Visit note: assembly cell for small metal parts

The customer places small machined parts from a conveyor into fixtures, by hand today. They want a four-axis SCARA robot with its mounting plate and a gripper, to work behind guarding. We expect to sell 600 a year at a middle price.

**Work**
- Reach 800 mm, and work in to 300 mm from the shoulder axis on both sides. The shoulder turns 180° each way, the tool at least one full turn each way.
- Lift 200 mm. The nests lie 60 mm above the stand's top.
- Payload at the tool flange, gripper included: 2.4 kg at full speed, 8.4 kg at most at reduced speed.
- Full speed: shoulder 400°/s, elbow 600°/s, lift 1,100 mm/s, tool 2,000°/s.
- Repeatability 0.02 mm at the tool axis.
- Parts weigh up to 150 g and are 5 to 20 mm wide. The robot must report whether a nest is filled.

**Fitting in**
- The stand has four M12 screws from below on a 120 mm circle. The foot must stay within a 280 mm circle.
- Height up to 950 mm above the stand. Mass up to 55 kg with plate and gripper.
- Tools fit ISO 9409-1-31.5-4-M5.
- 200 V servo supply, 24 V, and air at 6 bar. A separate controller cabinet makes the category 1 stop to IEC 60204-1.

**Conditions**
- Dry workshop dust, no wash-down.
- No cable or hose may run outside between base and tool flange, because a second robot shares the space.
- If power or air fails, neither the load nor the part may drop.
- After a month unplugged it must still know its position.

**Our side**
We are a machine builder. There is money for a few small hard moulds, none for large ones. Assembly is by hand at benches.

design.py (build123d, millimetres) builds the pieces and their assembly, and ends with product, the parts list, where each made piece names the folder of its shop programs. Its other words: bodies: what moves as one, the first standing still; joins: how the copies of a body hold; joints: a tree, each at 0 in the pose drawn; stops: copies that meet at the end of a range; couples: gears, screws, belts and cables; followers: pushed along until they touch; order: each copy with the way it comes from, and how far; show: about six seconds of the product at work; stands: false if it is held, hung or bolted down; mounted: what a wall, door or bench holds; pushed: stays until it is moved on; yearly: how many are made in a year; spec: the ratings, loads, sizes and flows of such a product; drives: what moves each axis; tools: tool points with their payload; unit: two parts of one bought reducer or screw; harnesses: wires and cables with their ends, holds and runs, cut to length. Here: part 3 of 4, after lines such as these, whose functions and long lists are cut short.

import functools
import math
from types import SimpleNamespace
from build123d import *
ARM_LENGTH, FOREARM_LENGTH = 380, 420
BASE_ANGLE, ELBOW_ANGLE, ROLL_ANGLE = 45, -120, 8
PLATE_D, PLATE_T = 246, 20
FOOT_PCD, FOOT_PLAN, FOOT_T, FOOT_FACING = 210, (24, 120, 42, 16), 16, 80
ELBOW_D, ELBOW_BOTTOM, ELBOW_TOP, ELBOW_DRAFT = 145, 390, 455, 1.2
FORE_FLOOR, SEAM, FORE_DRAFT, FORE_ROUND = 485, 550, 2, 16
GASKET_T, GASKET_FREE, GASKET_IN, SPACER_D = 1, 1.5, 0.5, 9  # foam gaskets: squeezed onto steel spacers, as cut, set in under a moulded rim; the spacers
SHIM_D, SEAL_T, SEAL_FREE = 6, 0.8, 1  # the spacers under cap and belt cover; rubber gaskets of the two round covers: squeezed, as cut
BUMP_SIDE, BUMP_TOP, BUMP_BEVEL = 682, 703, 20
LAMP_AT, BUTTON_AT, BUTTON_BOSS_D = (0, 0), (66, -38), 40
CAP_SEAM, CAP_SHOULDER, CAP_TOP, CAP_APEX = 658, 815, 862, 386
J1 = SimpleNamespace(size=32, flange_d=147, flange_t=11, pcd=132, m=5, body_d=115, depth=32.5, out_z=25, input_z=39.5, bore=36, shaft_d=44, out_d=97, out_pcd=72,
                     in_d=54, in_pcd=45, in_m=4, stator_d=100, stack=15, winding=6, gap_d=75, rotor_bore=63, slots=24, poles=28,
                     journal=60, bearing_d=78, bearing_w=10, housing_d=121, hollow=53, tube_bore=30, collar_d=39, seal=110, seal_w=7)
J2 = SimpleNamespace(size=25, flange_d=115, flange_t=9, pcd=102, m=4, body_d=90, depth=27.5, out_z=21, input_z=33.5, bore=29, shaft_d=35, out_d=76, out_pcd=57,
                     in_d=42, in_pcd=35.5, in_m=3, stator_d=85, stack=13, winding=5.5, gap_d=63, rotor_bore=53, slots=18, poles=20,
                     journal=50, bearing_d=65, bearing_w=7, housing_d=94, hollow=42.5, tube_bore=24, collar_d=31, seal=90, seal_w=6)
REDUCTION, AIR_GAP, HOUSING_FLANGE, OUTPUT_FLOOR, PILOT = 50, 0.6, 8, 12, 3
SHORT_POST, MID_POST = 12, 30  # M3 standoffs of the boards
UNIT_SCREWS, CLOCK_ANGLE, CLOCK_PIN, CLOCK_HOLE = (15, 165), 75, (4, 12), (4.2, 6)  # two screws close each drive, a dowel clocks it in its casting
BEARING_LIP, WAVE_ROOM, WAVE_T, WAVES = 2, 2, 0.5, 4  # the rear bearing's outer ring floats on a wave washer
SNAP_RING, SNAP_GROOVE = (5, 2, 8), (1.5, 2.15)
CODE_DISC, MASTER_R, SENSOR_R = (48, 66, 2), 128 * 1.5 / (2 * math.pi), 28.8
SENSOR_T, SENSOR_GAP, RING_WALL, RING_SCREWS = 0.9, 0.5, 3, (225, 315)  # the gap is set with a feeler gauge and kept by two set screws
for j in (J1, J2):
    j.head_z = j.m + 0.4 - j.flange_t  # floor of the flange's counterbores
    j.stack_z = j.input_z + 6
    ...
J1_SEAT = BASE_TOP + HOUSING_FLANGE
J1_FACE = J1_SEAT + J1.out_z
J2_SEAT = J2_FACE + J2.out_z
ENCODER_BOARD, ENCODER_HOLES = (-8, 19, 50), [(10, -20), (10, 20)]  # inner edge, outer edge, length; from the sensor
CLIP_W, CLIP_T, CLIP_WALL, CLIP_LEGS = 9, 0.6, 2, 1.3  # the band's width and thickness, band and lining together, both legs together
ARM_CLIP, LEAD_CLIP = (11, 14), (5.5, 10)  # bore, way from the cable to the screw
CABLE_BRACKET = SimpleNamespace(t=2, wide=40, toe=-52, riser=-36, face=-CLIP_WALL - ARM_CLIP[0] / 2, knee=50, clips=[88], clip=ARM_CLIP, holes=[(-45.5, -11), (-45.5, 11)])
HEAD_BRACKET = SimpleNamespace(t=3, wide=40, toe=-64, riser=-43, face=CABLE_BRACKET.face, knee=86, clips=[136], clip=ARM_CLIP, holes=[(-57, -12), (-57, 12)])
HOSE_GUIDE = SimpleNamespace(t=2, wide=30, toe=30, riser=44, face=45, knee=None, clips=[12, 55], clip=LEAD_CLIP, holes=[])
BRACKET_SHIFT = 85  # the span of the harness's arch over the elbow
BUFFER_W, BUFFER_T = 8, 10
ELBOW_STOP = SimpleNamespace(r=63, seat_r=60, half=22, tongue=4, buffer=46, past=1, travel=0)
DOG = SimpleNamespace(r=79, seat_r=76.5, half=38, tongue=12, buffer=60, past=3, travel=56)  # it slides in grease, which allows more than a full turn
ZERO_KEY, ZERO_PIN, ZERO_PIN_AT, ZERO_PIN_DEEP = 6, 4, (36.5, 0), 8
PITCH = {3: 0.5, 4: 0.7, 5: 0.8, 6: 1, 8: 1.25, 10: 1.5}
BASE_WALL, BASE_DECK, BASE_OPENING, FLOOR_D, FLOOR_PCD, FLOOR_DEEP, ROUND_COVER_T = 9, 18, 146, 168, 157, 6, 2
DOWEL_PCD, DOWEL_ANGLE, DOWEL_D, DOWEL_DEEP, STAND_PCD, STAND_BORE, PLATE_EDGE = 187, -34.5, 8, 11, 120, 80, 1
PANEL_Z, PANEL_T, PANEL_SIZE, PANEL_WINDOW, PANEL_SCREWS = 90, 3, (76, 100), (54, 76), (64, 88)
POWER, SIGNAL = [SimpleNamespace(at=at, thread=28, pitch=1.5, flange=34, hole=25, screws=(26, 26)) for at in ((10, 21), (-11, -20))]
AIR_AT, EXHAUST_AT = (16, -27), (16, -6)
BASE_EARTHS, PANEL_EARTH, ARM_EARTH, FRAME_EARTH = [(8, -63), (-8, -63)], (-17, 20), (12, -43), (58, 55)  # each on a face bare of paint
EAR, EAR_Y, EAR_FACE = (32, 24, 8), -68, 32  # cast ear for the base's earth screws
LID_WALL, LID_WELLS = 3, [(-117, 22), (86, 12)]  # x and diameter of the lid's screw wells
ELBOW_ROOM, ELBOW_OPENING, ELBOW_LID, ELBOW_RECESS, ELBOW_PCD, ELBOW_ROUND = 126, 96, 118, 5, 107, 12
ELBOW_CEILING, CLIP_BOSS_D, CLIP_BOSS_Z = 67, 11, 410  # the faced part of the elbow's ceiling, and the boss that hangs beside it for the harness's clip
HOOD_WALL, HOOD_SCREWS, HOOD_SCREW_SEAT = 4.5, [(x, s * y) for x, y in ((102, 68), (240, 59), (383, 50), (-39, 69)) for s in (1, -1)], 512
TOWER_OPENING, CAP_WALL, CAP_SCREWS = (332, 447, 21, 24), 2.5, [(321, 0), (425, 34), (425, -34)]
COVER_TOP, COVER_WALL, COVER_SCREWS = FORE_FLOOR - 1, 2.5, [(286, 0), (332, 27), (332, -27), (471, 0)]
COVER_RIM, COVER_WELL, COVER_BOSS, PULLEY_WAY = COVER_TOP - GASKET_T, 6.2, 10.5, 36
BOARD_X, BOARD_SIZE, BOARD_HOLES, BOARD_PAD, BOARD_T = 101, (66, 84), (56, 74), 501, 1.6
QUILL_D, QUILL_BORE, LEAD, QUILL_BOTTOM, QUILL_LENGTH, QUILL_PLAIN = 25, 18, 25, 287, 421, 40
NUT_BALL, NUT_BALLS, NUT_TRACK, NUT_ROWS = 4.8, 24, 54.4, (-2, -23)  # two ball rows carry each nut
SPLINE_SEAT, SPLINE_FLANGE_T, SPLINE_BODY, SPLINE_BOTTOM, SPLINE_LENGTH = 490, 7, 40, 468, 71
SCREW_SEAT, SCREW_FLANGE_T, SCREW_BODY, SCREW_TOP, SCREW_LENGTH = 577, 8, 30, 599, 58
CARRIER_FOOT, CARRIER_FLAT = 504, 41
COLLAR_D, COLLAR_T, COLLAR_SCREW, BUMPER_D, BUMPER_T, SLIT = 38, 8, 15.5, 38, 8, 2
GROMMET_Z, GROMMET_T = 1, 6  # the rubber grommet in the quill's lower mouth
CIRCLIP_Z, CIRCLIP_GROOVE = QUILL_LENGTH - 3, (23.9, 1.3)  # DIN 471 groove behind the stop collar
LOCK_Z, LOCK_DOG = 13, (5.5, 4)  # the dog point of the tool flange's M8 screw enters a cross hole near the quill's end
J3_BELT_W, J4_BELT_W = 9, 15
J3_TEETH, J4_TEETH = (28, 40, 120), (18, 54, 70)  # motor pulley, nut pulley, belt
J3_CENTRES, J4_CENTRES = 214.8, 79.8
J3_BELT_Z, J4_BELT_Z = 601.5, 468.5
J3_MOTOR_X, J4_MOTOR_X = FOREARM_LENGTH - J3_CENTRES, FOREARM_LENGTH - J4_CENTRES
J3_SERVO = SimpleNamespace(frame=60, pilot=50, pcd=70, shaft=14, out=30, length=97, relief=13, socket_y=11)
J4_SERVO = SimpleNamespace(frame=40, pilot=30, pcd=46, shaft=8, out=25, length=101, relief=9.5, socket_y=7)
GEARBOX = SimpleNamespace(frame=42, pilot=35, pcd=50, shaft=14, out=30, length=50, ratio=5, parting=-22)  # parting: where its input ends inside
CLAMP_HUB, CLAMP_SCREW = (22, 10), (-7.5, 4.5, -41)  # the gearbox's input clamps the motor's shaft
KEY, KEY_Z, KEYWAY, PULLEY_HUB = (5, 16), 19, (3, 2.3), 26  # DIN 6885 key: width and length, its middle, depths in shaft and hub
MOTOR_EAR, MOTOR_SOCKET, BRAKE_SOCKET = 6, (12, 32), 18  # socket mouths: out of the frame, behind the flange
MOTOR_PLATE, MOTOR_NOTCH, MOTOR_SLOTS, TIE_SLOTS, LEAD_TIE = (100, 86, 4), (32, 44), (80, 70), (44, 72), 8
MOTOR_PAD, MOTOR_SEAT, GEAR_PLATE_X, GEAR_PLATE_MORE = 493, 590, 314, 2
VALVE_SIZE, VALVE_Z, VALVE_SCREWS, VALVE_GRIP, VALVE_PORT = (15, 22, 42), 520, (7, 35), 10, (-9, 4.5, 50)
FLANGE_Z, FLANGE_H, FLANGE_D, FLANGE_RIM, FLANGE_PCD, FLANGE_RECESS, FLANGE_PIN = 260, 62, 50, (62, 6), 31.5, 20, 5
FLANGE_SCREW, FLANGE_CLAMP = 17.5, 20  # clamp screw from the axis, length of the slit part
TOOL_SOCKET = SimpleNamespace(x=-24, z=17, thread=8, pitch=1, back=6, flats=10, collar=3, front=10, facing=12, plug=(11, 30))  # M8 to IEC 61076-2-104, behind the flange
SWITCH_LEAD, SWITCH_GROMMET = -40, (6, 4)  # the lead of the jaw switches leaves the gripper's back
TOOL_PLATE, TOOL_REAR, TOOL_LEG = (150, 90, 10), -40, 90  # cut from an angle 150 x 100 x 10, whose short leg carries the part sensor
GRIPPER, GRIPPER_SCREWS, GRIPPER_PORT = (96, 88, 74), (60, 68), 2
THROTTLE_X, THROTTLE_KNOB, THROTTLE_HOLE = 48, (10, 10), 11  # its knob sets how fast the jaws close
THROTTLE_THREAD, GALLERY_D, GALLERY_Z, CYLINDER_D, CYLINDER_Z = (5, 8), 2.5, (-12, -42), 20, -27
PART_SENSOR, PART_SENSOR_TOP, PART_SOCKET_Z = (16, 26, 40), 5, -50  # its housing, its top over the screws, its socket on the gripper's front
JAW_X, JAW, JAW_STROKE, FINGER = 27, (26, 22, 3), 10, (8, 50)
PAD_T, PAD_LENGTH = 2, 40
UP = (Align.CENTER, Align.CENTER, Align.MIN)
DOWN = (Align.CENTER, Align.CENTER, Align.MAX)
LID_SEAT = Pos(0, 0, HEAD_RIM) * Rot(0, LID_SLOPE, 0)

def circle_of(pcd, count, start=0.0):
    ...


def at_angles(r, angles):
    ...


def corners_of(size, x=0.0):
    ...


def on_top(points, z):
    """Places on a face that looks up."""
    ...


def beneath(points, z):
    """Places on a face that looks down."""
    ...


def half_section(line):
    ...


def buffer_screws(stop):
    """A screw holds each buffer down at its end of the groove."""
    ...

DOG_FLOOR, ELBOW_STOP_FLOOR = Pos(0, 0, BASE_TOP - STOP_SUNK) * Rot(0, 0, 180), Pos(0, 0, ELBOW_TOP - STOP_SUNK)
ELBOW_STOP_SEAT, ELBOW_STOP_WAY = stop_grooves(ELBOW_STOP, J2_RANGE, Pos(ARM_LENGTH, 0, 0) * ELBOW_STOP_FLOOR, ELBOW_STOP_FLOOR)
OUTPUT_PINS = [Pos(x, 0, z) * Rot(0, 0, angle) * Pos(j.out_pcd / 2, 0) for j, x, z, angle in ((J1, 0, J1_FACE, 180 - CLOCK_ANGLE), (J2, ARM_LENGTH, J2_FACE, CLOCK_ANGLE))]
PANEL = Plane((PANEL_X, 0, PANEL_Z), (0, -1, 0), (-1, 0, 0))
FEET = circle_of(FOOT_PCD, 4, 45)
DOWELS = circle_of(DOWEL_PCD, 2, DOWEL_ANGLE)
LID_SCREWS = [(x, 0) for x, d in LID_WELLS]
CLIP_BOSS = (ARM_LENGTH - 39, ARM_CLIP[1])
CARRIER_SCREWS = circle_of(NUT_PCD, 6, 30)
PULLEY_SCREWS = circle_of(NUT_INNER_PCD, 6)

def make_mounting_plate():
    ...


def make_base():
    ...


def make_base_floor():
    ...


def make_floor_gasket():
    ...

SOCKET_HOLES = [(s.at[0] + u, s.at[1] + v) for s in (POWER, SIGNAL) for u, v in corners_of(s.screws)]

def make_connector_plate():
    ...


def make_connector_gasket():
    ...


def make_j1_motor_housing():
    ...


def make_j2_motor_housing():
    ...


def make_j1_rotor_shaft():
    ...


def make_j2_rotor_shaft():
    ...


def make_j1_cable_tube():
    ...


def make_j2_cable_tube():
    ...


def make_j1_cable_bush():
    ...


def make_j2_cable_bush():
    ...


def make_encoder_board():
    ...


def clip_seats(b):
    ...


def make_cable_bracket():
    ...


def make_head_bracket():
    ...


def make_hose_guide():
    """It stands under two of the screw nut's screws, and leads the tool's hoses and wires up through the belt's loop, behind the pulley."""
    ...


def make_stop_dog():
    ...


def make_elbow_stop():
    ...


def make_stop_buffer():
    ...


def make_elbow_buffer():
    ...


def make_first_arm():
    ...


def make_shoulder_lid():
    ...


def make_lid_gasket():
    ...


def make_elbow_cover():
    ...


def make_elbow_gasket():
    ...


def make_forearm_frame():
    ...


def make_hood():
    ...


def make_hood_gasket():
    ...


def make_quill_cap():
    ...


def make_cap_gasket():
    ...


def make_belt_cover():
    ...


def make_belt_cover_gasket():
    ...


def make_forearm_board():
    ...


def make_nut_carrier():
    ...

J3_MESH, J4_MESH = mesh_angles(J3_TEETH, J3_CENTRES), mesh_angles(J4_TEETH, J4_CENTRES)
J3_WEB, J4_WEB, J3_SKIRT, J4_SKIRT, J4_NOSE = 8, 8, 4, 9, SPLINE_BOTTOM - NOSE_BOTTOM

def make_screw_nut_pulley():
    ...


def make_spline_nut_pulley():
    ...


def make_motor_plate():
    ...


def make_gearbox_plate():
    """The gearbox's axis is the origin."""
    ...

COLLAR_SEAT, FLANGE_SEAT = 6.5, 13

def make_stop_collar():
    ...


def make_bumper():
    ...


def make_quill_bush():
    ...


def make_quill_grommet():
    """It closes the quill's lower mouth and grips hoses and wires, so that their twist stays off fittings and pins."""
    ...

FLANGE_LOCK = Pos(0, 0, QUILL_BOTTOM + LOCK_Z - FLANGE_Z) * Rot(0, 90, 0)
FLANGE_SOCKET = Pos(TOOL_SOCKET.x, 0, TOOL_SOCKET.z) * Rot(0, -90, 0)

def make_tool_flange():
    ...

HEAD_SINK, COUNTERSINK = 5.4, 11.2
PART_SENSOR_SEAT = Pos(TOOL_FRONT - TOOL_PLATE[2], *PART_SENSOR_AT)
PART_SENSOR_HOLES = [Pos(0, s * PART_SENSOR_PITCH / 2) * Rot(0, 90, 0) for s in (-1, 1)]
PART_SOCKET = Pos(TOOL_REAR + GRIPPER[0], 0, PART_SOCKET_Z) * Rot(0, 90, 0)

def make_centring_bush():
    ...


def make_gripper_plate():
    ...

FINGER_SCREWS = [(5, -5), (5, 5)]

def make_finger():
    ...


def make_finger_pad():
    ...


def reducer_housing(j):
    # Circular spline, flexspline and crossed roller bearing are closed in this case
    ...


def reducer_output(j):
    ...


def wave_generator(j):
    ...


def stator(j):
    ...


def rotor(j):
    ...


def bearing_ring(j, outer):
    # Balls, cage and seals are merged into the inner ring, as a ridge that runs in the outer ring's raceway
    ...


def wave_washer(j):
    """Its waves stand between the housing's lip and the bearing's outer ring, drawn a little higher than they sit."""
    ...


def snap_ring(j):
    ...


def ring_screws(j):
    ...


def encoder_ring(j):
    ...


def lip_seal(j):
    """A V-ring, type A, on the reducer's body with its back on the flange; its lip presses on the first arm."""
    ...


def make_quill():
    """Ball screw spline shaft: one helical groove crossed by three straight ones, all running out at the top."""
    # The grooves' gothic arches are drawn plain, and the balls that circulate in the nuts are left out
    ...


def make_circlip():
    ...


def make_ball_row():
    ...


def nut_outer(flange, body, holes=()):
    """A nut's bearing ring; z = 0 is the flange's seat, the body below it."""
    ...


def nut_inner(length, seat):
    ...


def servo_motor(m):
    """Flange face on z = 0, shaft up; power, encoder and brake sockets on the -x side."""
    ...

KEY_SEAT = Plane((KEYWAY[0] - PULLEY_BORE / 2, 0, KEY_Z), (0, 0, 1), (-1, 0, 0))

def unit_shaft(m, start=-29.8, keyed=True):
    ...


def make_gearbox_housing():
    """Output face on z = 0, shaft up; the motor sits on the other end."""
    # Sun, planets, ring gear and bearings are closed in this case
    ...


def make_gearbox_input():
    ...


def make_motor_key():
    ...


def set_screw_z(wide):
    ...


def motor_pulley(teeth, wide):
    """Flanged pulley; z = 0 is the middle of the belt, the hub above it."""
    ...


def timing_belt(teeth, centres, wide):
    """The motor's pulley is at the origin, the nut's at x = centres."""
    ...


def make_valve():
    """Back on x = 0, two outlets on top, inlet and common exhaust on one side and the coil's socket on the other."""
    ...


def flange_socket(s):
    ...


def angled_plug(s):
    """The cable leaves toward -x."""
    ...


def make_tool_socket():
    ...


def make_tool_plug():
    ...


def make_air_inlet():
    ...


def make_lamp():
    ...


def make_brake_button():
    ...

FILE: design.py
def make_gripper_body():
    # The pistons and their links to the jaws are drawn as one with the body; the closing springs behind the pistons are left out
    (upper, lower), y, ends = GALLERY_Z, VALVE_PORT[1], (-JAW_X - 4, JAW_X + 4)
    galleries = [((0, -y, GRIPPER_PORT), (0, -y, CYLINDER_Z)), ((0, y, GRIPPER_PORT), (0, y, upper - 2)), ((0, y, upper), (THROTTLE_X, 0, upper)),
                 ((THROTTLE_X, 0, upper), (THROTTLE_X, 0, lower - 2)), ((THROTTLE_X, 0, lower), (ends[0], 0, lower)), *[((x, 0, lower - 2), (x, 0, CYLINDER_Z)) for x in ends]]
    with BuildPart() as body:
        with Locations((TOOL_REAR + GRIPPER[0] / 2, 0)):
            Box(*GRIPPER, align=DOWN)
        chamfer(body.edges().filter_by(Axis.Z), 1)
        with BuildSketch(Plane.YZ):  # T-slot of the jaws
            with Locations((0, 3 - GRIPPER[2])):
                Rectangle(20, 6)
            with Locations((0, 10 - GRIPPER[2])):
                Rectangle(30, 8)
        extrude(amount=GRIPPER[0], both=True, mode=Mode.SUBTRACT)
        with Locations(corners_of(GRIPPER_SCREWS)):
            Cylinder(2.5, 12, align=DOWN, mode=Mode.SUBTRACT)
        with Locations((0, y), (0, -y)):  # push-in cartridges for the hoses
            Cylinder(3.2, GRIPPER_PORT, align=UP)
        for x, long in ((ends[0], 6), (0, 2 * JAW_STROKE + 4), (ends[1], 6)):  # air between the pistons opens the jaws; past the throttle it gets behind them and closes
            with Locations((x, 0, CYLINDER_Z)):
                Cylinder(CYLINDER_D / 2, long, rotation=(0, 90, 0), mode=Mode.SUBTRACT)
        for a, b in galleries:
            add(Solid.make_cylinder(GALLERY_D / 2 - 0.25 * (a[2] == b[2]), math.dist(a, b), Plane(a, z_dir=Vector(b) - Vector(a))), mode=Mode.SUBTRACT)
        with Locations((THROTTLE_X, 0)):
            Cylinder(THROTTLE_THREAD[0] / 2, 2 - upper, align=DOWN, mode=Mode.SUBTRACT)
        with Locations(Pos(TOOL_REAR, 0, SWITCH_LEAD) * Rot(0, -90, 0)):
            Cylinder(SWITCH_GROMMET[0] / 2, SWITCH_GROMMET[1], align=UP)
        with Locations(PART_SOCKET):
            Cylinder(TOOL_SOCKET.flats / 2, 1, align=UP)
    return body.part


def make_gripper_jaw():
    """z = 0 is the body's underside; its guide reaches past the middle."""
    with BuildPart() as jaw:
        with Locations((0, 0, -JAW[2])):
            Box(JAW[0], JAW[1], JAW[2] - 0.5, align=UP)
            Box(JAW[0], 19.9, JAW[2] + 7, align=UP)
            with Locations(FINGER_SCREWS):
                Cylinder(2, 10, align=UP, mode=Mode.SUBTRACT)
        with Locations((0, 0, 10)):
            Box(JAW[0], 29.9, 7.9)
            with Locations((-JAW[0] / 2, 7.7)):
                Box(34, 14.5, 7.9)
            with Locations((-JAW[0] / 2, -7.5)):
                Box(27, 15, 8, mode=Mode.SUBTRACT)
    return jaw.part


def make_throttle():
    """z = 0 is the gripper's top; the needle stands in its seat, the stem passes the gripper plate."""
    (m, long), (d, tall), seat, knob = THROTTLE_THREAD, THROTTLE_KNOB, GALLERY_Z[0] - 2, TOOL_PLATE[2]
    with BuildPart() as throttle:
        revolve(half_section([(0, seat - 2), (0.8, seat - 2), (GALLERY_D, seat + 2), (GALLERY_D, -long), (m, -long, 0.5), (m, 0), (d - 2, 0), (d - 2, knob), (d, knob), (d, knob + tall, 1.5), (0, knob + tall)]))
        with Locations(on_top(circle_of(d + 0.6, 12, 15), knob)):
            Cylinder(0.8, tall, align=UP, mode=Mode.SUBTRACT)
    return throttle.part


def make_part_sensor():
    """Its side lies on x = 0, with the origin between its two threads; it looks down, and its lead leaves at the top."""
    deep, wide, tall = PART_SENSOR
    with BuildPart() as sensor:
        with Locations((-deep / 2, 0, PART_SENSOR_TOP)):
            Box(deep, wide, tall, align=DOWN)
            chamfer(sensor.edges().filter_by(Axis.X), 1.5)
            Cylinder(SWITCH_GROMMET[0] / 2, SWITCH_GROMMET[1], align=UP)
        with Locations([(-deep / 2, s * wide / 5, PART_SENSOR_TOP - tall) for s in (-1, 1)]):  # lenses
            Cylinder(4, 0.5, align=UP, mode=Mode.SUBTRACT)
        with Locations(PART_SENSOR_HOLES):
            Cylinder(2, 8, align=DOWN, mode=Mode.SUBTRACT)
    return sensor.part


HEADS = {3: (5.5, 2.5), 4: (7, 3), 5: (8.5, 4), 10: (16, 8)}  # ISO 4762: head diameter, key


@functools.cache
def screw(standard, m, length):
    with BuildPart() as part:
        shank = [(0, -length), (m, -length, 0.12 * m), (m, 0)]
        if standard == "ISO4762":
            (d, key), top = HEADS[m], m
            revolve(half_section([*shank, (d, 0), (d, top, 0.1 * m), (0, top)]))
        elif standard == "ISO7380":
            key, top = 2.5, 0.55 * m
            revolve(half_section([*shank, (1.9 * m, 0), (1.9 * m, 0.15 * top), (1.55 * m, 0.6 * top), (0.8 * m, top), (0, top)]))
        elif standard == "ISO4026":
            key, top = m / 2, 0
            revolve(half_section([*shank, (0, 0)]))
        elif standard == "ISO4028":
            key, top, (d, long) = m / 2, 0, LOCK_DOG
            revolve(half_section([(0, -length), (d, -length, 0.4), (d, long - length), (m, long - length, 0.6), (m, 0, 0.6), (0, 0)]))
        elif standard == "ISO10642":
            key, top = (m + 1) / 2, 0
            revolve(half_section([*shank[:2], (m, -0.62 * m), (2.24 * m, 0), (0, 0)]))
        else:
            key, top = 2, 2.4
            revolve(half_section([(0, -length), (0.6, -length), (m, 2.3 - length), (m, 0), (5.5, 0), (5.5, top, 1), (0, top)]))
        with BuildSketch(Plane.XY.offset(top)):
            RegularPolygon(key / 2, 6, major_radius=False)
        extrude(amount=-0.4 * m, mode=Mode.SUBTRACT)
    return part.part


STANDOFFS = {3: (5.5, 6)}  # across flats, length of the stud


@functools.cache
def standoff(m, length):
    flats, stud = STANDOFFS[m]
    with BuildPart() as post:
        with BuildSketch():
            RegularPolygon(flats / 2, 6, major_radius=False)
        extrude(amount=length)
        Cylinder(m / 2, stud, align=DOWN)
        with Locations((0, 0, length)):
            Cylinder(m / 2, min(length - 2, 3 * m), align=DOWN, mode=Mode.SUBTRACT)
    return post.part


def dowel(d, length):
    with BuildPart() as pin:
        revolve(half_section([(0, 0), (d, 0, 0.4), (d, length, 0.4), (0, length)]))
    return pin.part


def p_clip(bore, screw_x):
    """A steel band round a rubber lining: the cable runs along y, the screw stands at +x."""
    centre, bend, tip = bore / 2 + CLIP_WALL, 1 + CLIP_T / 2, screw_x + CLIP_W / 2
    r, upper = centre - CLIP_T / 2, CLIP_LEGS - CLIP_T / 2
    fall = math.asin((centre - upper - bend) / (r + bend))
    knee, angle = (r + bend) * math.cos(fall), math.degrees(fall)
    with BuildPart() as clip:
        with BuildLine(Plane.XZ) as path:
            Line((tip, CLIP_T / 2), (0, CLIP_T / 2))
            CenterArc((0, centre), r, -90, -270 - angle)
            CenterArc((knee, upper + bend), bend, 180 - angle, 90 + angle)
            Line((knee, upper), (tip, upper))
        with BuildSketch(Plane((tip, 0, CLIP_T / 2), (0, 1, 0), (-1, 0, 0))):
            Rectangle(CLIP_W, CLIP_T)
        sweep(path=path.line)
        with Locations((screw_x, 0)):
            Cylinder(2.15, 10, mode=Mode.SUBTRACT)
        fillet(clip.edges().filter_by(Axis.Z).group_by(Axis.X)[-1], 0.4 * CLIP_W)
        with BuildSketch(Plane.XZ):
            with Locations((0, centre)):
                Circle(r)
                Circle(bore / 2, mode=Mode.SUBTRACT)
        extrude(amount=CLIP_W / 2 + 1, both=True)
    return clip.part


def make_earth_washer():
    with BuildPart() as washer:
        Cylinder(4, 0.5, align=UP)
        Hole(2.15)
        with PolarLocations(4, 11):
            Box(2, 0.4, 2, mode=Mode.SUBTRACT)
    return washer.part


def plain_washer(d, bore):
    with BuildPart() as washer:
        Cylinder(d / 2, 1, align=UP)
        Hole(bore / 2)
    return washer.part


def hex_nut(m, flats, tall):
    with BuildPart() as nut:
        with BuildSketch():
            RegularPolygon(flats / 2, 6, major_radius=False)
        extrude(amount=tall)
        revolve(half_section([(m, 0), (1.2 * flats, 0, 0.09 * flats), (1.2 * flats, tall, 0.09 * flats), (m, tall)]), mode=Mode.INTERSECT)
    return nut.part


# ---------------------------------------------------------------- places

def each(frames, places):
    return [frame * place for frame in frames for place in places]


FLIP = Rot(180, 0, 0)
BASE = ARM = Rot(0, 0, BASE_ANGLE)
FORE = ARM * Pos(ARM_LENGTH, 0, 0) * Rot(0, 0, ELBOW_ANGLE)
QUILL = FORE * Pos(FOREARM_LENGTH, 0, 0)
SHAFT = QUILL * Rot(0, 0, ROLL_ANGLE)
LID = ARM * LID_SEAT
DRIVE_1 = BASE * Pos(0, 0, J1_SEAT) * Rot(0, 180, 0)
DRIVE_2 = FORE * Pos(0, 0, J2_SEAT)
DRIVES = [(J1, DRIVE_1), (J2, DRIVE_2)]
TUBE_MOUTHS = [[at * Pos(0, 0, j.tube_ends[0]) * FLIP, at * Pos(0, 0, j.tube_ends[1])] for j, at in DRIVES]
ENCODERS = [at * Pos(0, SENSOR_R, j.end_z + SHORT_POST) * Rot(0, 0, 90) for j, at in DRIVES]
BRACKETS = [DRIVE_1 * Pos(0, 0, J1.end_z), DRIVE_2 * Pos(BRACKET_SHIFT, 0, J2.end_z), ARM * Pos(0, 0, J1_FACE + OUTPUT_FLOOR)]
GUIDE = QUILL * Pos(0, 0, SCREW_SEAT + SCREW_FLANGE_T) * Rot(0, 0, 180)

CLIPS = [ARM * Pos(CLIP_BOSS[0], 0, CLIP_BOSS_Z - CLIP_LEGS) * Rot(0, 0, 90), *each(BRACKETS[:2], clip_seats(CABLE_BRACKET)), *each(BRACKETS[2:], clip_seats(HEAD_BRACKET))]
LEAD_CLIPS = each([GUIDE], clip_seats(HOSE_GUIDE))
CLIP_BOLTS = [(at * seat * Pos(b.clip[1], 0), b.t) for at, b in zip([*BRACKETS, GUIDE], (CABLE_BRACKET, CABLE_BRACKET, HEAD_BRACKET, HOSE_GUIDE)) for seat in clip_seats(b)]
PANEL_FACE = BASE * PANEL.location * Pos(0, 0, GASKET_T + PANEL_T)
SOCKETS = [PANEL_FACE * Pos(*POWER.at), PANEL_FACE * Pos(*SIGNAL.at)]
EARTHS = [BASE * Pos(*BASE_EARTHS[0], EAR_FACE) * FLIP, FORE * Pos(*FRAME_EARTH, BOARD_PAD), ARM * Pos(*ARM_EARTH, J1_FACE + OUTPUT_FLOOR),
          BASE * Pos(*BASE_EARTHS[1], EAR_FACE) * FLIP, PANEL_FACE * Pos(*PANEL_EARTH, -PANEL_T) * FLIP]
EARTH_LUGS = each(EARTHS, [Pos(0, 0, 0.8)])
BOARD = FORE * Pos(BOARD_X, 0, BOARD_PAD + MID_POST)
SQUEEZE, SEAL_SQUEEZE = (GASKET_FREE - GASKET_T) / 2, (SEAL_FREE - SEAL_T) / 2  # the gaskets are drawn as cut, not as squeezed
SPACERS = each([BASE * PANEL.location], on_top(corners_of(PANEL_SCREWS), 0)) + each([LID], on_top(LID_SCREWS, 0)) + each([FORE], on_top(HOOD_SCREWS, SEAM))
SHIMS = each([FORE], on_top(CAP_SCREWS, CAP_SEAM) + on_top(COVER_SCREWS, COVER_RIM))
FLOOR = BASE * Pos(0, 0, PLATE_T + FLOOR_DEEP - SEAL_T - ROUND_COVER_T)
ELBOW_COVER = ARM * Pos(ARM_LENGTH, 0, ELBOW_BOTTOM + ELBOW_RECESS - SEAL_T - ROUND_COVER_T)


def buffer_places(stop):
    """The second buffer lies on its other side."""
    angle = stop.travel + stop.tongue
    return [Rot(0, 0, angle), Rot(0, 0, -angle) * Pos(0, 0, BUFFER_T) * FLIP]


STOPS = [ARM * ELBOW_STOP_SEAT[3], BASE * DOG_FLOOR]
MOTOR_PLATES = [FORE * Pos(J3_MOTOR_X, 0, MOTOR_SEAT), FORE * Pos(GEAR_PLATE_X, 0, MOTOR_PAD)]
GEAR = FORE * Pos(J4_MOTOR_X, 0, MOTOR_PAD + MOTOR_PLATE[2]) * FLIP
MOTORS = [MOTOR_PLATES[0], GEAR * Pos(0, 0, -GEARBOX.length)]
BELTS = [FORE * Pos(J3_MOTOR_X, 0, J3_BELT_Z), FORE * Pos(J4_MOTOR_X, 0, J4_BELT_Z)]
MOTOR_SHAFTS = [MOTORS[0] * J3_MESH[0], GEAR * J4_MESH[0].inverse()]
MOTOR_PULLEYS = [BELTS[0] * J3_MESH[0], BELTS[1] * J4_MESH[0]]
SCREW_NUT = QUILL * Pos(0, 0, SCREW_TOP) * J3_MESH[1]
SPLINE_NUT = QUILL * Pos(0, 0, SPLINE_BOTTOM) * J4_MESH[1] * FLIP
NUT_SEATS = [QUILL * Pos(0, 0, SPLINE_SEAT) * FLIP, QUILL * Pos(0, 0, SCREW_SEAT)]
VALVE = QUILL * Pos(-CARRIER_FLAT, 0, VALVE_Z)
COLLAR = SHAFT * Pos(0, 0, QUILL_BOTTOM + CIRCLIP_Z - COLLAR_T)
FLANGE = SHAFT * Pos(0, 0, FLANGE_Z)
TOOL = FLANGE * Pos(0, 0, -TOOL_PLATE[2])
JAWS = [TOOL * Rot(0, 0, a) * Pos(JAW_X, 0, -GRIPPER[2]) for a in (0, 180)]


# name: standard, thread, length, places. Screws and standoffs in metal take threadlocker, which also seals the holes that go through; earth screws take none.
SCREWS = {
    "Foot screw": ("ISO4762", 10, 35, each([BASE], on_top(FEET, PLATE_T + FOOT_T))),
    "Floor screw": ("ISO7380", 4, 10, each([FLOOR], beneath(circle_of(FLOOR_PCD, 4, 45), 0))),
    "Panel screw": ("ISO7380", 4, 12, each([PANEL_FACE], on_top(corners_of(PANEL_SCREWS), 0))),
    "Socket screw": ("ISO4762", 3, 6, each([PANEL_FACE], on_top(SOCKET_HOLES, 2.5))),
    "J1 flange screw": ("ISO4762", 5, 25, each([DRIVE_1], beneath(circle_of(J1.pcd, 12), J1.head_z))),
    "J1 unit screw": ("ISO4762", 5, 12, each([DRIVE_1], beneath(at_angles(J1.pcd / 2, UNIT_SCREWS), J1.head_z))),
    "J1 output screw": ("ISO4762", 5, 20, each([DRIVE_1], beneath(circle_of(J1.out_pcd, 12), -J1.out_z - OUTPUT_FLOOR))),
    "J1 shaft screw": ("ISO4762", 4, 10, each([DRIVE_1], on_top(circle_of(J1.in_pcd, 6), J1.input_z + 5))),
    "J2 flange screw": ("ISO4762", 4, 25, each([DRIVE_2], beneath(circle_of(J2.pcd, 12), J2.head_z))),
    "J2 unit screw": ("ISO4762", 4, 12, each([DRIVE_2], beneath(at_angles(J2.pcd / 2, UNIT_SCREWS), J2.head_z))),
    "J2 output screw": ("ISO4762", 4, 20, each([DRIVE_2], beneath(circle_of(J2.out_pcd, 12), -J2.out_z - OUTPUT_FLOOR))),
    "J2 shaft screw": ("ISO4762", 3, 8, each([DRIVE_2], on_top(circle_of(J2.in_pcd, 6), J2.input_z + 5))),
    "Ring set screw": ("ISO4026", 3, RING_WALL, [at * place for j, at in DRIVES for place in ring_screws(j)]),
    "Stop screw": ("ISO4762", 3, 16, [at * place for at, stop in zip(STOPS, (ELBOW_STOP, DOG)) for place in on_top(buffer_screws(stop), BUFFER_T)]),
    "Encoder screw": ("ISO4762", 3, 6, each(ENCODERS, on_top(ENCODER_HOLES, BOARD_T))),
    "Bracket screw": ("ISO4762", 4, 8, each(BRACKETS[:2], on_top(CABLE_BRACKET.holes, CABLE_BRACKET.t))),
    "Head bracket screw": ("ISO4762", 4, 10, each(BRACKETS[2:], on_top(HEAD_BRACKET.holes, HEAD_BRACKET.t))),
    "Earth screw": ("ISO7380", 4, 8, each(EARTH_LUGS[:4], [Pos(0, 0, 0.5)]) + [PANEL_FACE * Pos(*PANEL_EARTH)]),
    "Clip screw": ("ISO7380", 4, 10, each([ARM], beneath([CLIP_BOSS], CLIP_BOSS_Z - CLIP_LEGS))),
    "Bracket clip screw": ("ISO7380", 4, 10, [at * Pos(0, 0, CLIP_LEGS) for at, t in CLIP_BOLTS]),
    "Lid screw": ("ISO4762", 5, 12, each([LID], on_top(LID_SCREWS, GASKET_T + LID_WALL))),
    "Elbow cover screw": ("ISO7380", 4, 10, each([ELBOW_COVER], beneath(circle_of(ELBOW_PCD, 4, 45), 0))),
    "Spline nut screw": ("ISO4762", 5, 30, each([QUILL], beneath(CARRIER_SCREWS, SPLINE_SEAT - SPLINE_FLANGE_T))),
    "Screw nut screw": ("ISO4762", 5, 20, [QUILL * Pos(x, y, SCREW_SEAT + SCREW_FLANGE_T + HOSE_GUIDE.t * (x < -1)) for x, y in CARRIER_SCREWS]),
    "J3 pulley screw": ("ISO4762", 4, 12, each([SCREW_NUT], on_top(PULLEY_SCREWS, J3_WEB - 4.4))),
    "J4 pulley screw": ("ISO4762", 4, 16, each([SPLINE_NUT], on_top(PULLEY_SCREWS, J4_WEB))),
    "Motor screw": ("ISO4762", 4, 10, each(MOTORS[:1], beneath(circle_of(J3_SERVO.pcd, 4, 45), -MOTOR_EAR))),
    "J4 motor screw": ("ISO4762", 4, 12, each(MOTORS[1:], beneath(circle_of(J4_SERVO.pcd, 4, 45), -MOTOR_EAR))),
    "Gearbox screw": ("ISO10642", 4, 10, each([GEAR], on_top(circle_of(GEARBOX.pcd, 4, 45), MOTOR_PLATE[2]))),
    "Gearbox clamp screw": ("ISO4762", 3, 10, [GEAR * Pos(CLAMP_SCREW) * Rot(-90, 0, 0)]),
    "Motor plate screw": ("ISO4762", 5, 12, each(MOTOR_PLATES, on_top(corners_of(MOTOR_SLOTS), MOTOR_PLATE[2] + 1))),
    "Pulley set screw": ("ISO4026", 4, 6, [at * Pos(PULLEY_HUB / 2, 0, set_screw_z(wide)) * Rot(0, 90, 0) for at, wide in zip(MOTOR_PULLEYS, (J3_BELT_W, J4_BELT_W))]),
    "Valve screw": ("ISO4762", 3, 16, each([VALVE], [Pos(-VALVE_GRIP, 0, z) * Rot(0, -90, 0) for z in VALVE_SCREWS])),
    "Board screw": ("ISO4762", 3, 6, each([BOARD], on_top(corners_of(BOARD_HOLES), BOARD_T))),
    "Hood screw": ("ISO4762", 5, 50, each([FORE], beneath(HOOD_SCREWS, HOOD_SCREW_SEAT))),
    "Cap screw": ("TAPPING", 2.9, 16, each([FORE], beneath(CAP_SCREWS, CAP_SEAM - 5))),
    "Belt cover screw": ("ISO4762", 3, 10, each([FORE], beneath(COVER_SCREWS, COVER_RIM - COVER_WALL))),
    "Collar screw": ("ISO4762", 3, 16, [COLLAR * Pos(-COLLAR_SCREW, COLLAR_SEAT, COLLAR_T / 2) * Rot(-90, 0, 0)]),
    "Flange clamp screw": ("ISO4762", 5, 25, [FLANGE * Pos(-FLANGE_SCREW, FLANGE_SEAT, FLANGE_H - FLANGE_CLAMP / 2) * Rot(-90, 0, 0)]),
    "Flange lock screw": ("ISO4028", 8, 16, [FLANGE * FLANGE_LOCK * Pos(0, 0, QUILL_D / 2 - LOCK_DOG[1] + 16)]),
    "Tool screw": ("ISO4762", 5, 12, each([TOOL], beneath(circle_of(FLANGE_PCD, 4, 45), HEAD_SINK))),
    "Gripper screw": ("ISO10642", 5, 20, each([FLANGE], on_top(corners_of(GRIPPER_SCREWS), 0))),
    "Sensor screw": ("ISO7380", 4, 16, each([TOOL * Pos(TOOL_PLATE[2], 0) * PART_SENSOR_SEAT], PART_SENSOR_HOLES)),
    "Finger screw": ("ISO4762", 4, 16, each(JAWS, beneath(FINGER_SCREWS, -JAW[2] - FINGER[0]))),
}


def screws(name):
    return [place * screw(*SCREWS[name][:3]) for place in SCREWS[name][3]]


if __name__ == "__main__":
    encoder_board, bracket, clip, motor_key, union, union_nut = make_encoder_board(), make_cable_bracket(), p_clip(*ARM_CLIP), make_motor_key(), make_air_inlet(), hex_nut(10, 16, 5)
    bumper, washer, spacer, jaw, finger, foot_dowel = make_bumper(), plain_washer(10, 5.3), plain_washer(SPACER_D, 5.3), make_gripper_jaw(), make_finger(), dowel(DOWEL_D, 24)
    earth_washer, ball_row, bushes = make_earth_washer(), make_ball_row(), (make_j1_cable_bush(), make_j2_cable_bush())
    buffer, elbow_buffer, finger_pad, drive_dowel = make_stop_buffer(), make_elbow_buffer(), make_finger_pad(), dowel(*CLOCK_PIN)
    lead_clip, clip_nut, shim = p_clip(*LEAD_CLIP), hex_nut(4, 7, 3.2), plain_washer(SHIM_D, 3.1)
    assembly = Compound(children=[
        BASE * make_base(),  # Base-1
        BASE * make_mounting_plate(),  # Mounting plate-1
        *[place * foot_dowel for place in each([BASE], on_top(DOWELS, PLATE_T - 15))],  # Foot dowel
        FLOOR * make_base_floor(),  # Base floor-1
        FLOOR * Pos(0, 0, ROUND_COVER_T - SEAL_SQUEEZE) * make_floor_gasket(),  # Floor gasket-1
        BASE * PANEL.location * Pos(0, 0, -SQUEEZE) * make_connector_gasket(),  # Connector gasket-1
        PANEL_FACE * Pos(0, 0, -PANEL_T) * make_connector_plate(),  # Connector plate-1
        SOCKETS[0] * flange_socket(POWER),  # Power socket-1
        SOCKETS[1] * flange_socket(SIGNAL),  # Signal socket-1
        SOCKETS[0] * angled_plug(POWER),  # Power plug-1
        SOCKETS[1] * angled_plug(SIGNAL),  # Signal plug-1
        PANEL_FACE * Pos(*AIR_AT) * union,  # Air inlet-1
        PANEL_FACE * Pos(*AIR_AT, -PANEL_T) * FLIP * union_nut,  # Air inlet nut-1
        PANEL_FACE * Pos(*EXHAUST_AT) * union,  # Air exhaust-1
        PANEL_FACE * Pos(*EXHAUST_AT, -PANEL_T) * FLIP * union_nut,  # Air exhaust nut-1
        *[place * spacer for place in SPACERS],  # Gasket spacer
        *[place * shim for place in SHIMS],  # Gasket shim
        DRIVE_1 * reducer_housing(J1),  # J1 reducer housing-1
        DRIVE_1 * reducer_output(J1),  # J1 reducer output-1
        DRIVE_1 * wave_generator(J1),  # J1 wave generator-1
        DRIVE_1 * make_j1_motor_housing(),  # J1 motor housing-1
        DRIVE_1 * make_j1_rotor_shaft(),  # J1 rotor shaft-1
        DRIVE_1 * make_j1_cable_tube(),  # J1 cable tube-1
        *[place * bushes[0] for place in TUBE_MOUTHS[0]],  # J1 cable bush
        DRIVE_1 * stator(J1),  # J1 stator-1
        DRIVE_1 * rotor(J1),  # J1 rotor-1
        DRIVE_1 * bearing_ring(J1, True),  # J1 bearing outer ring-1
        DRIVE_1 * bearing_ring(J1, False),  # J1 bearing inner ring-1
        DRIVE_1 * encoder_ring(J1),  # J1 encoder ring-1
        DRIVE_1 * wave_washer(J1),  # J1 wave washer-1
        DRIVE_1 * snap_ring(J1),  # J1 snap ring-1
        DRIVE_1 * Pos(0, 0, -J1.flange_t) * FLIP * lip_seal(J1),  # J1 seal-1
        DRIVE_2 * reducer_housing(J2),  # J2 reducer housing-1
        DRIVE_2 * Rot(0, 0, -ELBOW_ANGLE) * reducer_output(J2),  # J2 reducer output-1
        DRIVE_2 * wave_generator(J2),  # J2 wave generator-1
        DRIVE_2 * make_j2_motor_housing(),  # J2 motor housing-1
        DRIVE_2 * make_j2_rotor_shaft(),  # J2 rotor shaft-1
        DRIVE_2 * make_j2_cable_tube(),  # J2 cable tube-1
        *[place * bushes[1] for place in TUBE_MOUTHS[1]],  # J2 cable bush
        DRIVE_2 * stator(J2),  # J2 stator-1
        DRIVE_2 * rotor(J2),  # J2 rotor-1
        DRIVE_2 * bearing_ring(J2, True),  # J2 bearing outer ring-1
        DRIVE_2 * bearing_ring(J2, False),  # J2 bearing inner ring-1
        DRIVE_2 * encoder_ring(J2),  # J2 encoder ring-1
        DRIVE_2 * wave_washer(J2),  # J2 wave washer-1
        DRIVE_2 * snap_ring(J2),  # J2 snap ring-1
        DRIVE_2 * Pos(0, 0, -J2.flange_t) * FLIP * lip_seal(J2),  # J2 seal-1
        *[at * Rot(0, 0, CLOCK_ANGLE) * Pos(j.pcd / 2, 0, 0.5) * drive_dowel for j, at in DRIVES],  # Drive dowel
        *[ARM * place * Pos(0, 0, -CLOCK_PIN[1] / 2) * drive_dowel for place in OUTPUT_PINS],  # Output dowel
        *[place * encoder_board for place in ENCODERS],  # Encoder board
        *[place * standoff(3, SHORT_POST) for place in each(ENCODERS, on_top(ENCODER_HOLES, -SHORT_POST))],  # Encoder standoff
        *[place * bracket for place in BRACKETS[:2]],  # Cable bracket
        BRACKETS[2] * make_head_bracket(),  # Head bracket-1
        *[at * Pos(0, 0, -t) * FLIP * clip_nut for at, t in CLIP_BOLTS],  # Clip nut
        *[place * earth_washer for place in EARTH_LUGS],  # Earth lock washer
        EARTH_LUGS[4] * Pos(0, 0, 0.5) * hex_nut(4, 7, 3.2),  # Earth nut-1
        ARM * make_first_arm(),  # First arm-1
        LID * Pos(0, 0, GASKET_T) * make_shoulder_lid(),  # Shoulder lid-1
        LID * Pos(0, 0, -SQUEEZE) * make_lid_gasket(),  # Lid gasket-1
        ELBOW_COVER * make_elbow_cover(),  # Elbow cover-1
        ELBOW_COVER * Pos(0, 0, ROUND_COVER_T - SEAL_SQUEEZE) * make_elbow_gasket(),  # Elbow gasket-1
        *[place * clip for place in CLIPS],  # Cable clip
        STOPS[0] * make_elbow_stop(),  # Elbow stop-1
        STOPS[1] * make_stop_dog(),  # Stop dog-1
        *[STOPS[0] * place * elbow_buffer for place in buffer_places(ELBOW_STOP)],  # Elbow buffer
        *[STOPS[1] * place * buffer for place in buffer_places(DOG)],  # Stop buffer
        FORE * make_forearm_frame(),  # Forearm frame-1
        FORE * make_hood(),  # Hood-1
        FORE * Pos(0, 0, SEAM - SQUEEZE) * make_hood_gasket(),  # Hood gasket-1
        FORE * Pos(0, 0, GASKET_T) * make_quill_cap(),  # Quill cap-1
        FORE * Pos(0, 0, CAP_SEAM - SQUEEZE) * make_cap_gasket(),  # Cap gasket-1
        FORE * make_belt_cover(),  # Belt cover-1
        FORE * Pos(0, 0, COVER_RIM - SQUEEZE) * make_belt_cover_gasket(),  # Belt cover gasket-1
        FORE * Pos(*LAMP_AT, BUMP_TOP) * make_lamp(),  # Lamp-1
        FORE * Pos(*BUTTON_AT, BUMP_TOP - 0.5) * make_brake_button(),  # Brake button-1
        BOARD * make_forearm_board(),  # Forearm board-1
        *[place * standoff(3, MID_POST) for place in each([BOARD], on_top(corners_of(BOARD_HOLES), -MID_POST))],  # Board standoff
        SHAFT * Pos(0, 0, QUILL_BOTTOM) * make_quill(),  # Quill-1
        NUT_SEATS[0] * nut_outer(SPLINE_FLANGE_T, SPLINE_BODY, [ZERO_PIN_AT]),  # Spline nut housing-1
        SPLINE_NUT * nut_inner(SPLINE_LENGTH, SPLINE_SEAT - SPLINE_BOTTOM),  # Spline nut-1
        SPLINE_NUT * make_spline_nut_pulley(),  # Spline nut pulley-1
        QUILL * Pos(0, 0, CARRIER_FOOT) * make_nut_carrier(),  # Nut carrier-1
        NUT_SEATS[1] * nut_outer(SCREW_FLANGE_T, SCREW_BODY),  # Screw nut housing-1
        SCREW_NUT * nut_inner(SCREW_LENGTH, SCREW_TOP - SCREW_SEAT),  # Screw nut-1
        SCREW_NUT * make_screw_nut_pulley(),  # Screw nut pulley-1
        *[place * ball_row for place in each(NUT_SEATS, [Pos(0, 0, z) for z in NUT_ROWS])],  # Nut ball bearing
        MOTOR_PLATES[0] * make_motor_plate(),  # Motor plate-1
        FORE * Pos(J4_MOTOR_X, 0, MOTOR_PAD) * make_gearbox_plate(),  # Gearbox plate-1
        *[place * washer for place in each(MOTOR_PLATES, on_top(corners_of(MOTOR_SLOTS), MOTOR_PLATE[2]))],  # Motor plate washer
        MOTORS[0] * servo_motor(J3_SERVO),  # J3 motor-1
        MOTOR_SHAFTS[0] * unit_shaft(J3_SERVO),  # J3 motor shaft-1
        MOTOR_PULLEYS[0] * motor_pulley(J3_TEETH[0], J3_BELT_W),  # J3 motor pulley-1
        BELTS[0] * timing_belt(J3_TEETH, J3_CENTRES, J3_BELT_W),  # J3 belt-1
        MOTORS[1] * servo_motor(J4_SERVO),  # J4 motor-1
        MOTORS[1] * unit_shaft(J4_SERVO, keyed=False),  # J4 motor shaft-1
        GEAR * make_gearbox_housing(),  # J4 gearbox housing-1
        GEAR * make_gearbox_input(),  # J4 gearbox input-1
        MOTOR_SHAFTS[1] * unit_shaft(GEARBOX, GEARBOX.parting + 0.5),  # J4 gearbox output-1
        MOTOR_PULLEYS[1] * motor_pulley(J4_TEETH[0], J4_BELT_W),  # J4 motor pulley-1
        BELTS[1] * timing_belt(J4_TEETH, J4_CENTRES, J4_BELT_W),  # J4 belt-1
        *[place * KEY_SEAT.location * motor_key for place in MOTOR_SHAFTS],  # Motor key
        VALVE * make_valve(),  # Valve-1
        GUIDE * make_hose_guide(),  # Hose guide-1
        *[place * lead_clip for place in LEAD_CLIPS],  # Lead clip
        COLLAR * make_stop_collar(),  # Stop collar-1
        COLLAR * Pos(0, 0, COLLAR_T) * make_circlip(),  # Circlip-1
        SHAFT * Pos(0, 0, QUILL_BOTTOM + QUILL_LENGTH) * make_quill_bush(),  # Quill bush-1
        SHAFT * Pos(0, 0, QUILL_BOTTOM + GROMMET_Z) * make_quill_grommet(),  # Quill grommet-1
        COLLAR * Pos(0, 0, -BUMPER_T) * bumper,  # Bumper-1
        FLANGE * Pos(0, 0, FLANGE_H) * bumper,  # Bumper-2
        FLANGE * make_tool_flange(),  # Tool flange-1
        FLANGE * FLANGE_SOCKET * make_tool_socket(),  # Tool socket-1
        FLANGE * FLANGE_SOCKET * make_tool_plug(),  # Tool plug-1
        TOOL * make_gripper_plate(),  # Gripper plate-1
        TOOL * make_centring_bush(),  # Centring bush-1
        TOOL * Pos(FLANGE_PCD / 2, 0) * dowel(FLANGE_PIN, 16),  # Tool dowel-1
        TOOL * PART_SENSOR_SEAT * make_part_sensor(),  # Part sensor-1
        TOOL * Pos(THROTTLE_X, 0) * make_throttle(),  # Throttle-1
        TOOL * make_gripper_body(),  # Gripper body-1
        *[place * jaw for place in JAWS],  # Gripper jaw
        *[place * Pos(0, 0, -JAW[2]) * finger for place in JAWS],  # Finger
        *[place * Pos(-JAW[0] / 2, 0, PAD_LENGTH / 2 - JAW[2] - FINGER[1]) * Rot(0, -90, 0) * finger_pad for place in JAWS],  # Finger pad
        *screws("Foot screw"),  # Foot screw
        *screws("Floor screw"),  # Floor screw
        *screws("Panel screw"),  # Panel screw
        *screws("Socket screw"),  # Socket screw
        *screws("J1 flange screw"),  # J1 flange screw
        *screws("J1 unit screw"),  # J1 unit screw
        *screws("J1 output screw"),  # J1 output screw
        *screws("J1 shaft screw"),  # J1 shaft screw
        *screws("J2 flange screw"),  # J2 flange screw
        *screws("J2 unit screw"),  # J2 unit screw
        *screws("J2 output screw"),  # J2 output screw
        *screws("J2 shaft screw"),  # J2 shaft screw
        *screws("Ring set screw"),  # Ring set screw
        *screws("Stop screw"),  # Stop screw
        *screws("Encoder screw"),  # Encoder screw
        *screws("Bracket screw"),  # Bracket screw
        *screws("Head bracket screw"),  # Head bracket screw
        *screws("Earth screw"),  # Earth screw
        *screws("Clip screw"),  # Clip screw
        *screws("Bracket clip screw"),  # Bracket clip screw
        *screws("Lid screw"),  # Lid screw
        *screws("Elbow cover screw"),  # Elbow cover screw
        *screws("Spline nut screw"),  # Spline nut screw
        *screws("Screw nut screw"),  # Screw nut screw
        *screws("J3 pulley screw"),  # J3 pulley screw
        *screws("J4 pulley screw"),  # J4 pulley screw
        *screws("Motor screw"),  # Motor screw
        *screws("J4 motor screw"),  # J4 motor screw
        *screws("Gearbox screw"),  # Gearbox screw
        *screws("Gearbox clamp screw"),  # Gearbox clamp screw
        *screws("Motor plate screw"),  # Motor plate screw
        *screws("Pulley set screw"),  # Pulley set screw
        *screws("Valve screw"),  # Valve screw
        *screws("Board screw"),  # Board screw
        *screws("Hood screw"),  # Hood screw
        *screws("Cap screw"),  # Cap screw
        *screws("Belt cover screw"),  # Belt cover screw
        *screws("Collar screw"),  # Collar screw
        *screws("Flange clamp screw"),  # Flange clamp screw
        *screws("Flange lock screw"),  # Flange lock screw
        *screws("Tool screw"),  # Tool screw
        *screws("Gripper screw"),  # Gripper screw
        *screws("Sensor screw"),  # Sensor screw
        *screws("Finger screw"),  # Finger screw
    ])


# ---------------------------------------------------------------- parts list

def spot(frame, x=0.0, y=0.0, z=0.0):
    return [round(v, 3) for v in (frame * Pos(x, y, z)).position]


def way(frame, x, y, z):
    return [round(v, 5) for v in ((frame * Pos(x, y, z)).position - frame.position).normalized()]


def one(*names):
    return [f"{name}-1" for name in names]


def copies(name, first=1, last=None):
    return [f"{name}-{k}" for k in range(first, (last or len(SCREWS[name][3])) + 1)]


def threads(points, m, z0, z1, male=False, pitch=None):
    return [{"male": male, "d": m, "pitch": pitch or PITCH[m], "from": [x, y, z0], "to": [x, y, z1]} for x, y in points]


def bought(name, material, finish, grams, **more):
    return {"bought": name, "material": material, "finish": finish, "grams": grams, **more}


def bought_standoff(m, length, grams):
    flats, stud = STANDOFFS[m]
    return bought(f"male-female hexagon standoff M{m} x {length} + {stud}, {flats} across flats, steel", "steel", "zinc steel", grams,
                  threads=threads([(0, 0)], m, 0, -stud, True) + threads([(0, 0)], m, length, length - min(length - 2, 3 * m)))

def joint_units(n, j, rating, torque, bearing, grams):
    reducer = f"strain wave reducer, hollow unit {j.size} with output pilot and dowel hole, {REDUCTION} to 1, {rating} N m, bore {j.bore}"
    motor = f"frameless torque motor {j.stator_d} x {j.stack}, bore {j.rotor_bore}, {torque} N m, wound to order for 200 V"
    bearing = f"sealed ball bearing {bearing}, {j.journal} x {j.bearing_d} x {j.bearing_w}"
    return {f"{n} reducer housing": bought(reducer, "alloy steel", "grey steel", grams[0]),
            f"{n} reducer output": bought(reducer, "bearing steel", "bright steel", grams[1], threads=threads(circle_of(j.out_pcd, 12), j.m, -j.out_z, 10 - j.out_z)),
            f"{n} wave generator": bought(reducer, "alloy steel", "bright steel", grams[2], threads=threads(circle_of(j.in_pcd, 6), j.in_m, j.input_z, j.input_z + 2 - 2 * j.in_m)),
            f"{n} stator": bought(motor, "laminated silicon steel and copper", "copper", grams[3]),
            f"{n} rotor": bought(motor, "steel ring with neodymium magnets", "nickel", grams[4]),
            f"{n} bearing outer ring": bought(bearing, "bearing steel", "bright steel", grams[5]),
            f"{n} bearing inner ring": bought(bearing, "bearing steel", "bright steel", grams[6]),
            f"{n} encoder ring": bought(f"magnetic encoder ring, axial nonius disc of 64 and 63 pole pairs, poles 1.5 mm, on a hub of bore {j.journal}", "steel", "blackened steel", grams[7],
                                        threads=[{"male": False, "d": 3, "pitch": PITCH[3], "from": spot(at), "to": spot(at, z=-RING_WALL)} for at in ring_screws(j)]),
            f"{n} seal": bought(f"V-ring lip seal VA-{j.seal}, NBR", "rubber NBR", "black rubber", grams[8]),
            f"{n} wave washer": bought(f"wave washer for a {j.bearing_d} mm bearing seat, {WAVES} waves, 80 N at a height of {WAVE_ROOM}", "spring steel", "blackened steel", grams[9], flexible=True),
            f"{n} snap ring": bought(f"constant-section snap ring without lugs for a shaft {j.journal}, section {SNAP_RING[0]} x {SNAP_RING[1]}, groove {j.groove_d:g} x {SNAP_GROOVE[1]}",
                                     "spring steel", "blackened steel", grams[10])}


YELLOW, BLACK = "#f2d000 paint", "#161616 paint"
CAST, BAR, FOAM = "aluminium A356", "aluminium 6061-T6", "foam"  # closed-cell EPDM; the foundry ages its castings to T6, which no step lists
MADE = [(CAST, BLACK, ["Base"]), (CAST, YELLOW, ["First arm", "Forearm frame", "Hood"]), ("PC-ABS", "#f2d000 plastic", ["Shoulder lid", "Quill cap", "Belt cover"]),
        ("mild steel S235", "#3c3c3c paint", ["Mounting plate"]), ("mild steel S235", BLACK, ["Connector plate"]), ("mild steel S235", "zinc steel", ["Motor plate", "Gearbox plate"]),
        ("steel DC01", "zinc steel", ["Base floor", "Cable bracket", "Head bracket", "Hose guide"]), ("aluminium 5052-H32", YELLOW, ["Elbow cover"]),
        ("rubber NBR", "black rubber", ["Bumper", "Finger pad", "Floor gasket", "Elbow gasket", "Quill grommet"]), (FOAM, "black rubber", ["Connector gasket"]),
        (FOAM, "#d8b800 rubber", ["Lid gasket", "Hood gasket", "Cap gasket", "Belt cover gasket"]), (BAR, "black anodised aluminium", ["Finger"]),
        (BAR, "aluminium", ["J1 motor housing", "J2 motor housing", "Nut carrier", "Screw nut pulley", "Spline nut pulley", "Gripper plate"]),
        ("steel C45", "blackened steel", ["J1 rotor shaft", "J2 rotor shaft", "Stop collar", "Centring bush", "Elbow stop", "Stop dog"]), ("steel C45", "grey steel", ["Tool flange"]),
        ("mild steel S235", "blackened steel", ["J1 cable tube", "J2 cable tube"]), ("acetal (POM)", "white plastic", ["J1 cable bush", "J2 cable bush", "Quill bush", "Stop buffer", "Elbow buffer"]),
        ("FR4", "green", ["Encoder board", "Forearm board"])]  # the bumpers are 90 Shore A, the finger pads 60
QUILL_SET = "ball screw spline 25 x 25, hollow, ends machined to order, with rotary screw nut and rotary spline nut"
J3_MOTOR = "AC servo motor 200 W 200 V, 60 frame, 0.64 N m, self-powered multi-turn absolute encoder, spring-applied brake 24 V 1.3 N m"
J4_MOTOR = "AC servo motor 100 W 200 V, 40 frame, 0.32 N m, self-powered multi-turn absolute encoder, spring-applied brake 24 V 0.32 N m"
J4_GEARBOX = f"low-backlash planetary gearbox, {GEARBOX.frame} frame, {GEARBOX.ratio} to 1, 15 N m, 3 arcmin, clamp input"
GRIPPER_UNIT = "pneumatic parallel gripper, one air cylinder 20 for each jaw, 140 N at 6 bar, closing springs of at least 20 N a jaw, 10 mm a jaw, two built-in PNP jaw sensors 24 V and an M8 input on one lead"
PIECES = {
    **{name: {"folder": name.lower().replace(" ", "_"), "material": material, "finish": finish} for material, finish, names in MADE for name in names},
    **{name: {"bought": f"{standard} {'M' * (standard != 'TAPPING')}{m}x{length}"} for name, (standard, m, length, places) in SCREWS.items()},
    **joint_units("J1", J1, 76, 2.4, "61812", (3060, 900, 400, 505, 163, 58, 46, 55, 23, 3, 14.7)),
    **joint_units("J2", J2, 39, 1.4, "61810", (1428, 420, 190, 332, 99, 29, 23, 50, 13, 2.5, 12.2)),
    "Quill": bought(QUILL_SET, "hardened steel", "grey steel", 700),
    "Screw nut housing": bought(QUILL_SET, "bearing steel", "bright steel", 400),
    "Screw nut": bought(QUILL_SET, "bearing steel", "bright steel", 600, threads=threads(PULLEY_SCREWS, 4, 0, -11)),
    "Spline nut housing": bought(QUILL_SET, "bearing steel", "bright steel", 450),
    "Spline nut": bought(QUILL_SET, "bearing steel", "bright steel", 700, threads=threads(PULLEY_SCREWS, 4, 0, -11)),
    "Nut ball bearing": bought(QUILL_SET, "bearing steel", "bright steel", 16),
    "J3 motor": bought(J3_MOTOR, "aluminium and steel", "black paint", 1230),
    "J3 motor shaft": bought(J3_MOTOR, "steel", "bright steel", 70),
    "J4 motor": bought(J4_MOTOR, "aluminium and steel", "black paint", 560),
    "J4 motor shaft": bought(J4_MOTOR, "steel", "bright steel", 22),
    "J4 gearbox housing": bought(J4_GEARBOX, "aluminium and steel", "grey steel", 400, threads=threads(circle_of(GEARBOX.pcd, 4, 45), 4, 0, -8)
                                 + threads(circle_of(J4_SERVO.pcd, 4, 45), 4, -GEARBOX.length, 8 - GEARBOX.length)),
    "J4 gearbox input": bought(J4_GEARBOX, "steel", "bright steel", 34, threads=[{"male": False, "d": 3, "pitch": PITCH[3], "from": [CLAMP_SCREW[0], -0.5, CLAMP_SCREW[2]],
                                                                                  "to": [CLAMP_SCREW[0], -8, CLAMP_SCREW[2]]}]),
    "J4 gearbox output": bought(J4_GEARBOX, "steel", "bright steel", 60),
    "J3 motor pulley": bought("timing pulley HTD 5M, 28 teeth, 9 mm belt, bore 14 with keyway", "aluminium", "aluminium", 55),
    "J4 motor pulley": bought("timing pulley HTD 5M, 18 teeth, 15 mm belt, bore 14 with keyway", "steel", "blackened steel", 80),
    "J3 belt": bought("timing belt round-tooth 5 mm, 9 wide, endless, 600 long, 120 teeth", "rubber", "black rubber", 18, flexible=True),
    "J4 belt": bought("timing belt round-tooth 5 mm, 15 wide, endless, 350 long, 70 teeth", "rubber", "black rubber", 18, flexible=True),
    "Valve": bought("solenoid valve 5/2, 24 V 1 W, non-return inlet, common exhaust, push-in fittings 3 mm", "aluminium", "grey plastic", 50),
    "Power socket": bought("M28 flange socket with its seal, 17 pins, 10 A 500 V", "zinc", "black paint", 65, threads=threads([(0, 0)], POWER.thread, 8, 18, True, POWER.pitch)),
    "Signal socket": bought("M28 flange socket with its seal, 35 pins, 5 A", "zinc", "black paint", 65, threads=threads([(0, 0)], SIGNAL.thread, 8, 18, True, SIGNAL.pitch)),
    "Power plug": bought("M28 angled plug, 17 pins, 10 A 500 V", "zinc", "black plastic", 135, threads=threads([(0, 0)], POWER.thread, 8, 18, False, POWER.pitch)),
    "Signal plug": bought("M28 angled plug, screened, 35 pins, 5 A", "zinc", "black plastic", 135, threads=threads([(0, 0)], SIGNAL.thread, 8, 18, False, SIGNAL.pitch)),
    "Tool socket": bought("M8 panel socket, 6 pins, 1.5 A 30 V", "brass", "nickel", 5, threads=threads([(0, 0)], TOOL_SOCKET.thread, 0, -TOOL_SOCKET.back, True, TOOL_SOCKET.pitch)
                          + threads([(0, 0)], TOOL_SOCKET.thread, TOOL_SOCKET.collar, TOOL_SOCKET.front, True, TOOL_SOCKET.pitch)),
    "Tool plug": bought("M8 straight plug, 6 pins", "brass and TPU", "black plastic", 6,
                        threads=threads([(0, 0)], TOOL_SOCKET.thread, TOOL_SOCKET.collar + 1, TOOL_SOCKET.front, False, TOOL_SOCKET.pitch)),
    "Air inlet": bought("push-in bulkhead union 4 to 3 mm, M10 x 1", "brass", "nickel", 16, threads=threads([(0, 0)], 10, 0, -12, True, 1)),
    "Air exhaust": bought("push-in bulkhead union 4 to 3 mm, M10 x 1, for exhaust air", "brass", "nickel", 16, threads=threads([(0, 0)], 10, 0, -12, True, 1)),
    "Lamp": bought("dome indicator lamp 35 mm, LED 24 V 0.5 W, M16 x 1, with leads", "PC", "#f2d000 plastic", 20, threads=threads([(0, 0)], 16, 0, -12, True, 1)),
    "Brake button": bought("flush push button, momentary, 24 V 2 A, M16 x 1, with leads", "aluminium", YELLOW, 12, threads=threads([(0, 0)], 16, 0, -20, True, 1)),
    "Gripper body": bought(GRIPPER_UNIT, "aluminium", "#e4e4e0 paint", 1310,
                           threads=threads(corners_of(GRIPPER_SCREWS), 5, 0, -12) + threads([(THROTTLE_X, 0)], THROTTLE_THREAD[0], 0, -THROTTLE_THREAD[1] - 2)),
    "Gripper jaw": bought(GRIPPER_UNIT, "steel", "grey steel", 110, threads=threads(FINGER_SCREWS, 4, -JAW[2], 10 - JAW[2])),
    "Throttle": bought("screw-in needle throttle M5 with red knob, 10 bar", "brass and POM", "#b01820 plastic", 7, threads=threads([(0, 0)], THROTTLE_THREAD[0], 0, -THROTTLE_THREAD[1], True)),
    "Part sensor": bought("photoelectric sensor, diffuse with background suppression, 30 to 200 mm, PNP 24 V 0.5 W, lead with angled M8 plug", "zinc", "black paint", 45,
                          threads=[{"male": False, "d": 4, "pitch": PITCH[4], "from": spot(at), "to": spot(at, z=-8)} for at in PART_SENSOR_HOLES]),
    "Encoder standoff": bought_standoff(3, SHORT_POST, 2.1),
    "Board standoff": bought_standoff(3, MID_POST, 6),
    "Cable clip": bought("rubber-lined steel P-clip DIN 3016, 11 mm, band 9 wide, M4", "steel", "zinc steel", 3.5),
    "Lead clip": bought("rubber-lined steel P-clip DIN 3016, 5.5 mm, band 9 wide, M4", "steel", "zinc steel", 2.2),
    "Earth lock washer": bought("serrated lock washer DIN 6798 A, M4", "spring steel", "zinc steel", 0.1),
    "Gasket spacer": bought("small washer DIN 433 M5, 5.3 x 9 x 1", "steel", "zinc steel", 0.33),
    "Gasket shim": bought("shim washer DIN 988, 3 x 6 x 1", "steel", "bright steel", 0.16),
    "Motor key": bought("parallel key DIN6885 A 5 x 5 x 16, steel C45", "steel C45", "bright steel", 2.93),
    "Circlip": bought("shaft circlip DIN 471 25 x 1.2, groove 23.9 x 1.3", "spring steel", "blackened steel", 1.8, flexible=True),
    "Flange lock screw": bought("socket set screw with dog point, ISO 4028, M8 by 16, 45H", "alloy steel", "blackened steel", 5, threads=threads([(0, 0)], 8, 0, LOCK_DOG[1] - 16, True)),
    "Drive dowel": {"bought": "ISO2338 4x12"},
    "Output dowel": {"bought": "ISO2338 4x12"},
    "Earth nut": {"bought": "ISO4032 M4"},
    "Clip nut": {"bought": "ISO4032 M4"},
    "Air inlet nut": {"bought": "ISO4035 M10x1"},
    "Air exhaust nut": {"bought": "ISO4035 M10x1"},
    "Motor plate washer": {"bought": "ISO7089 M5"},
    "Foot dowel": {"bought": "ISO2338 8x24"},
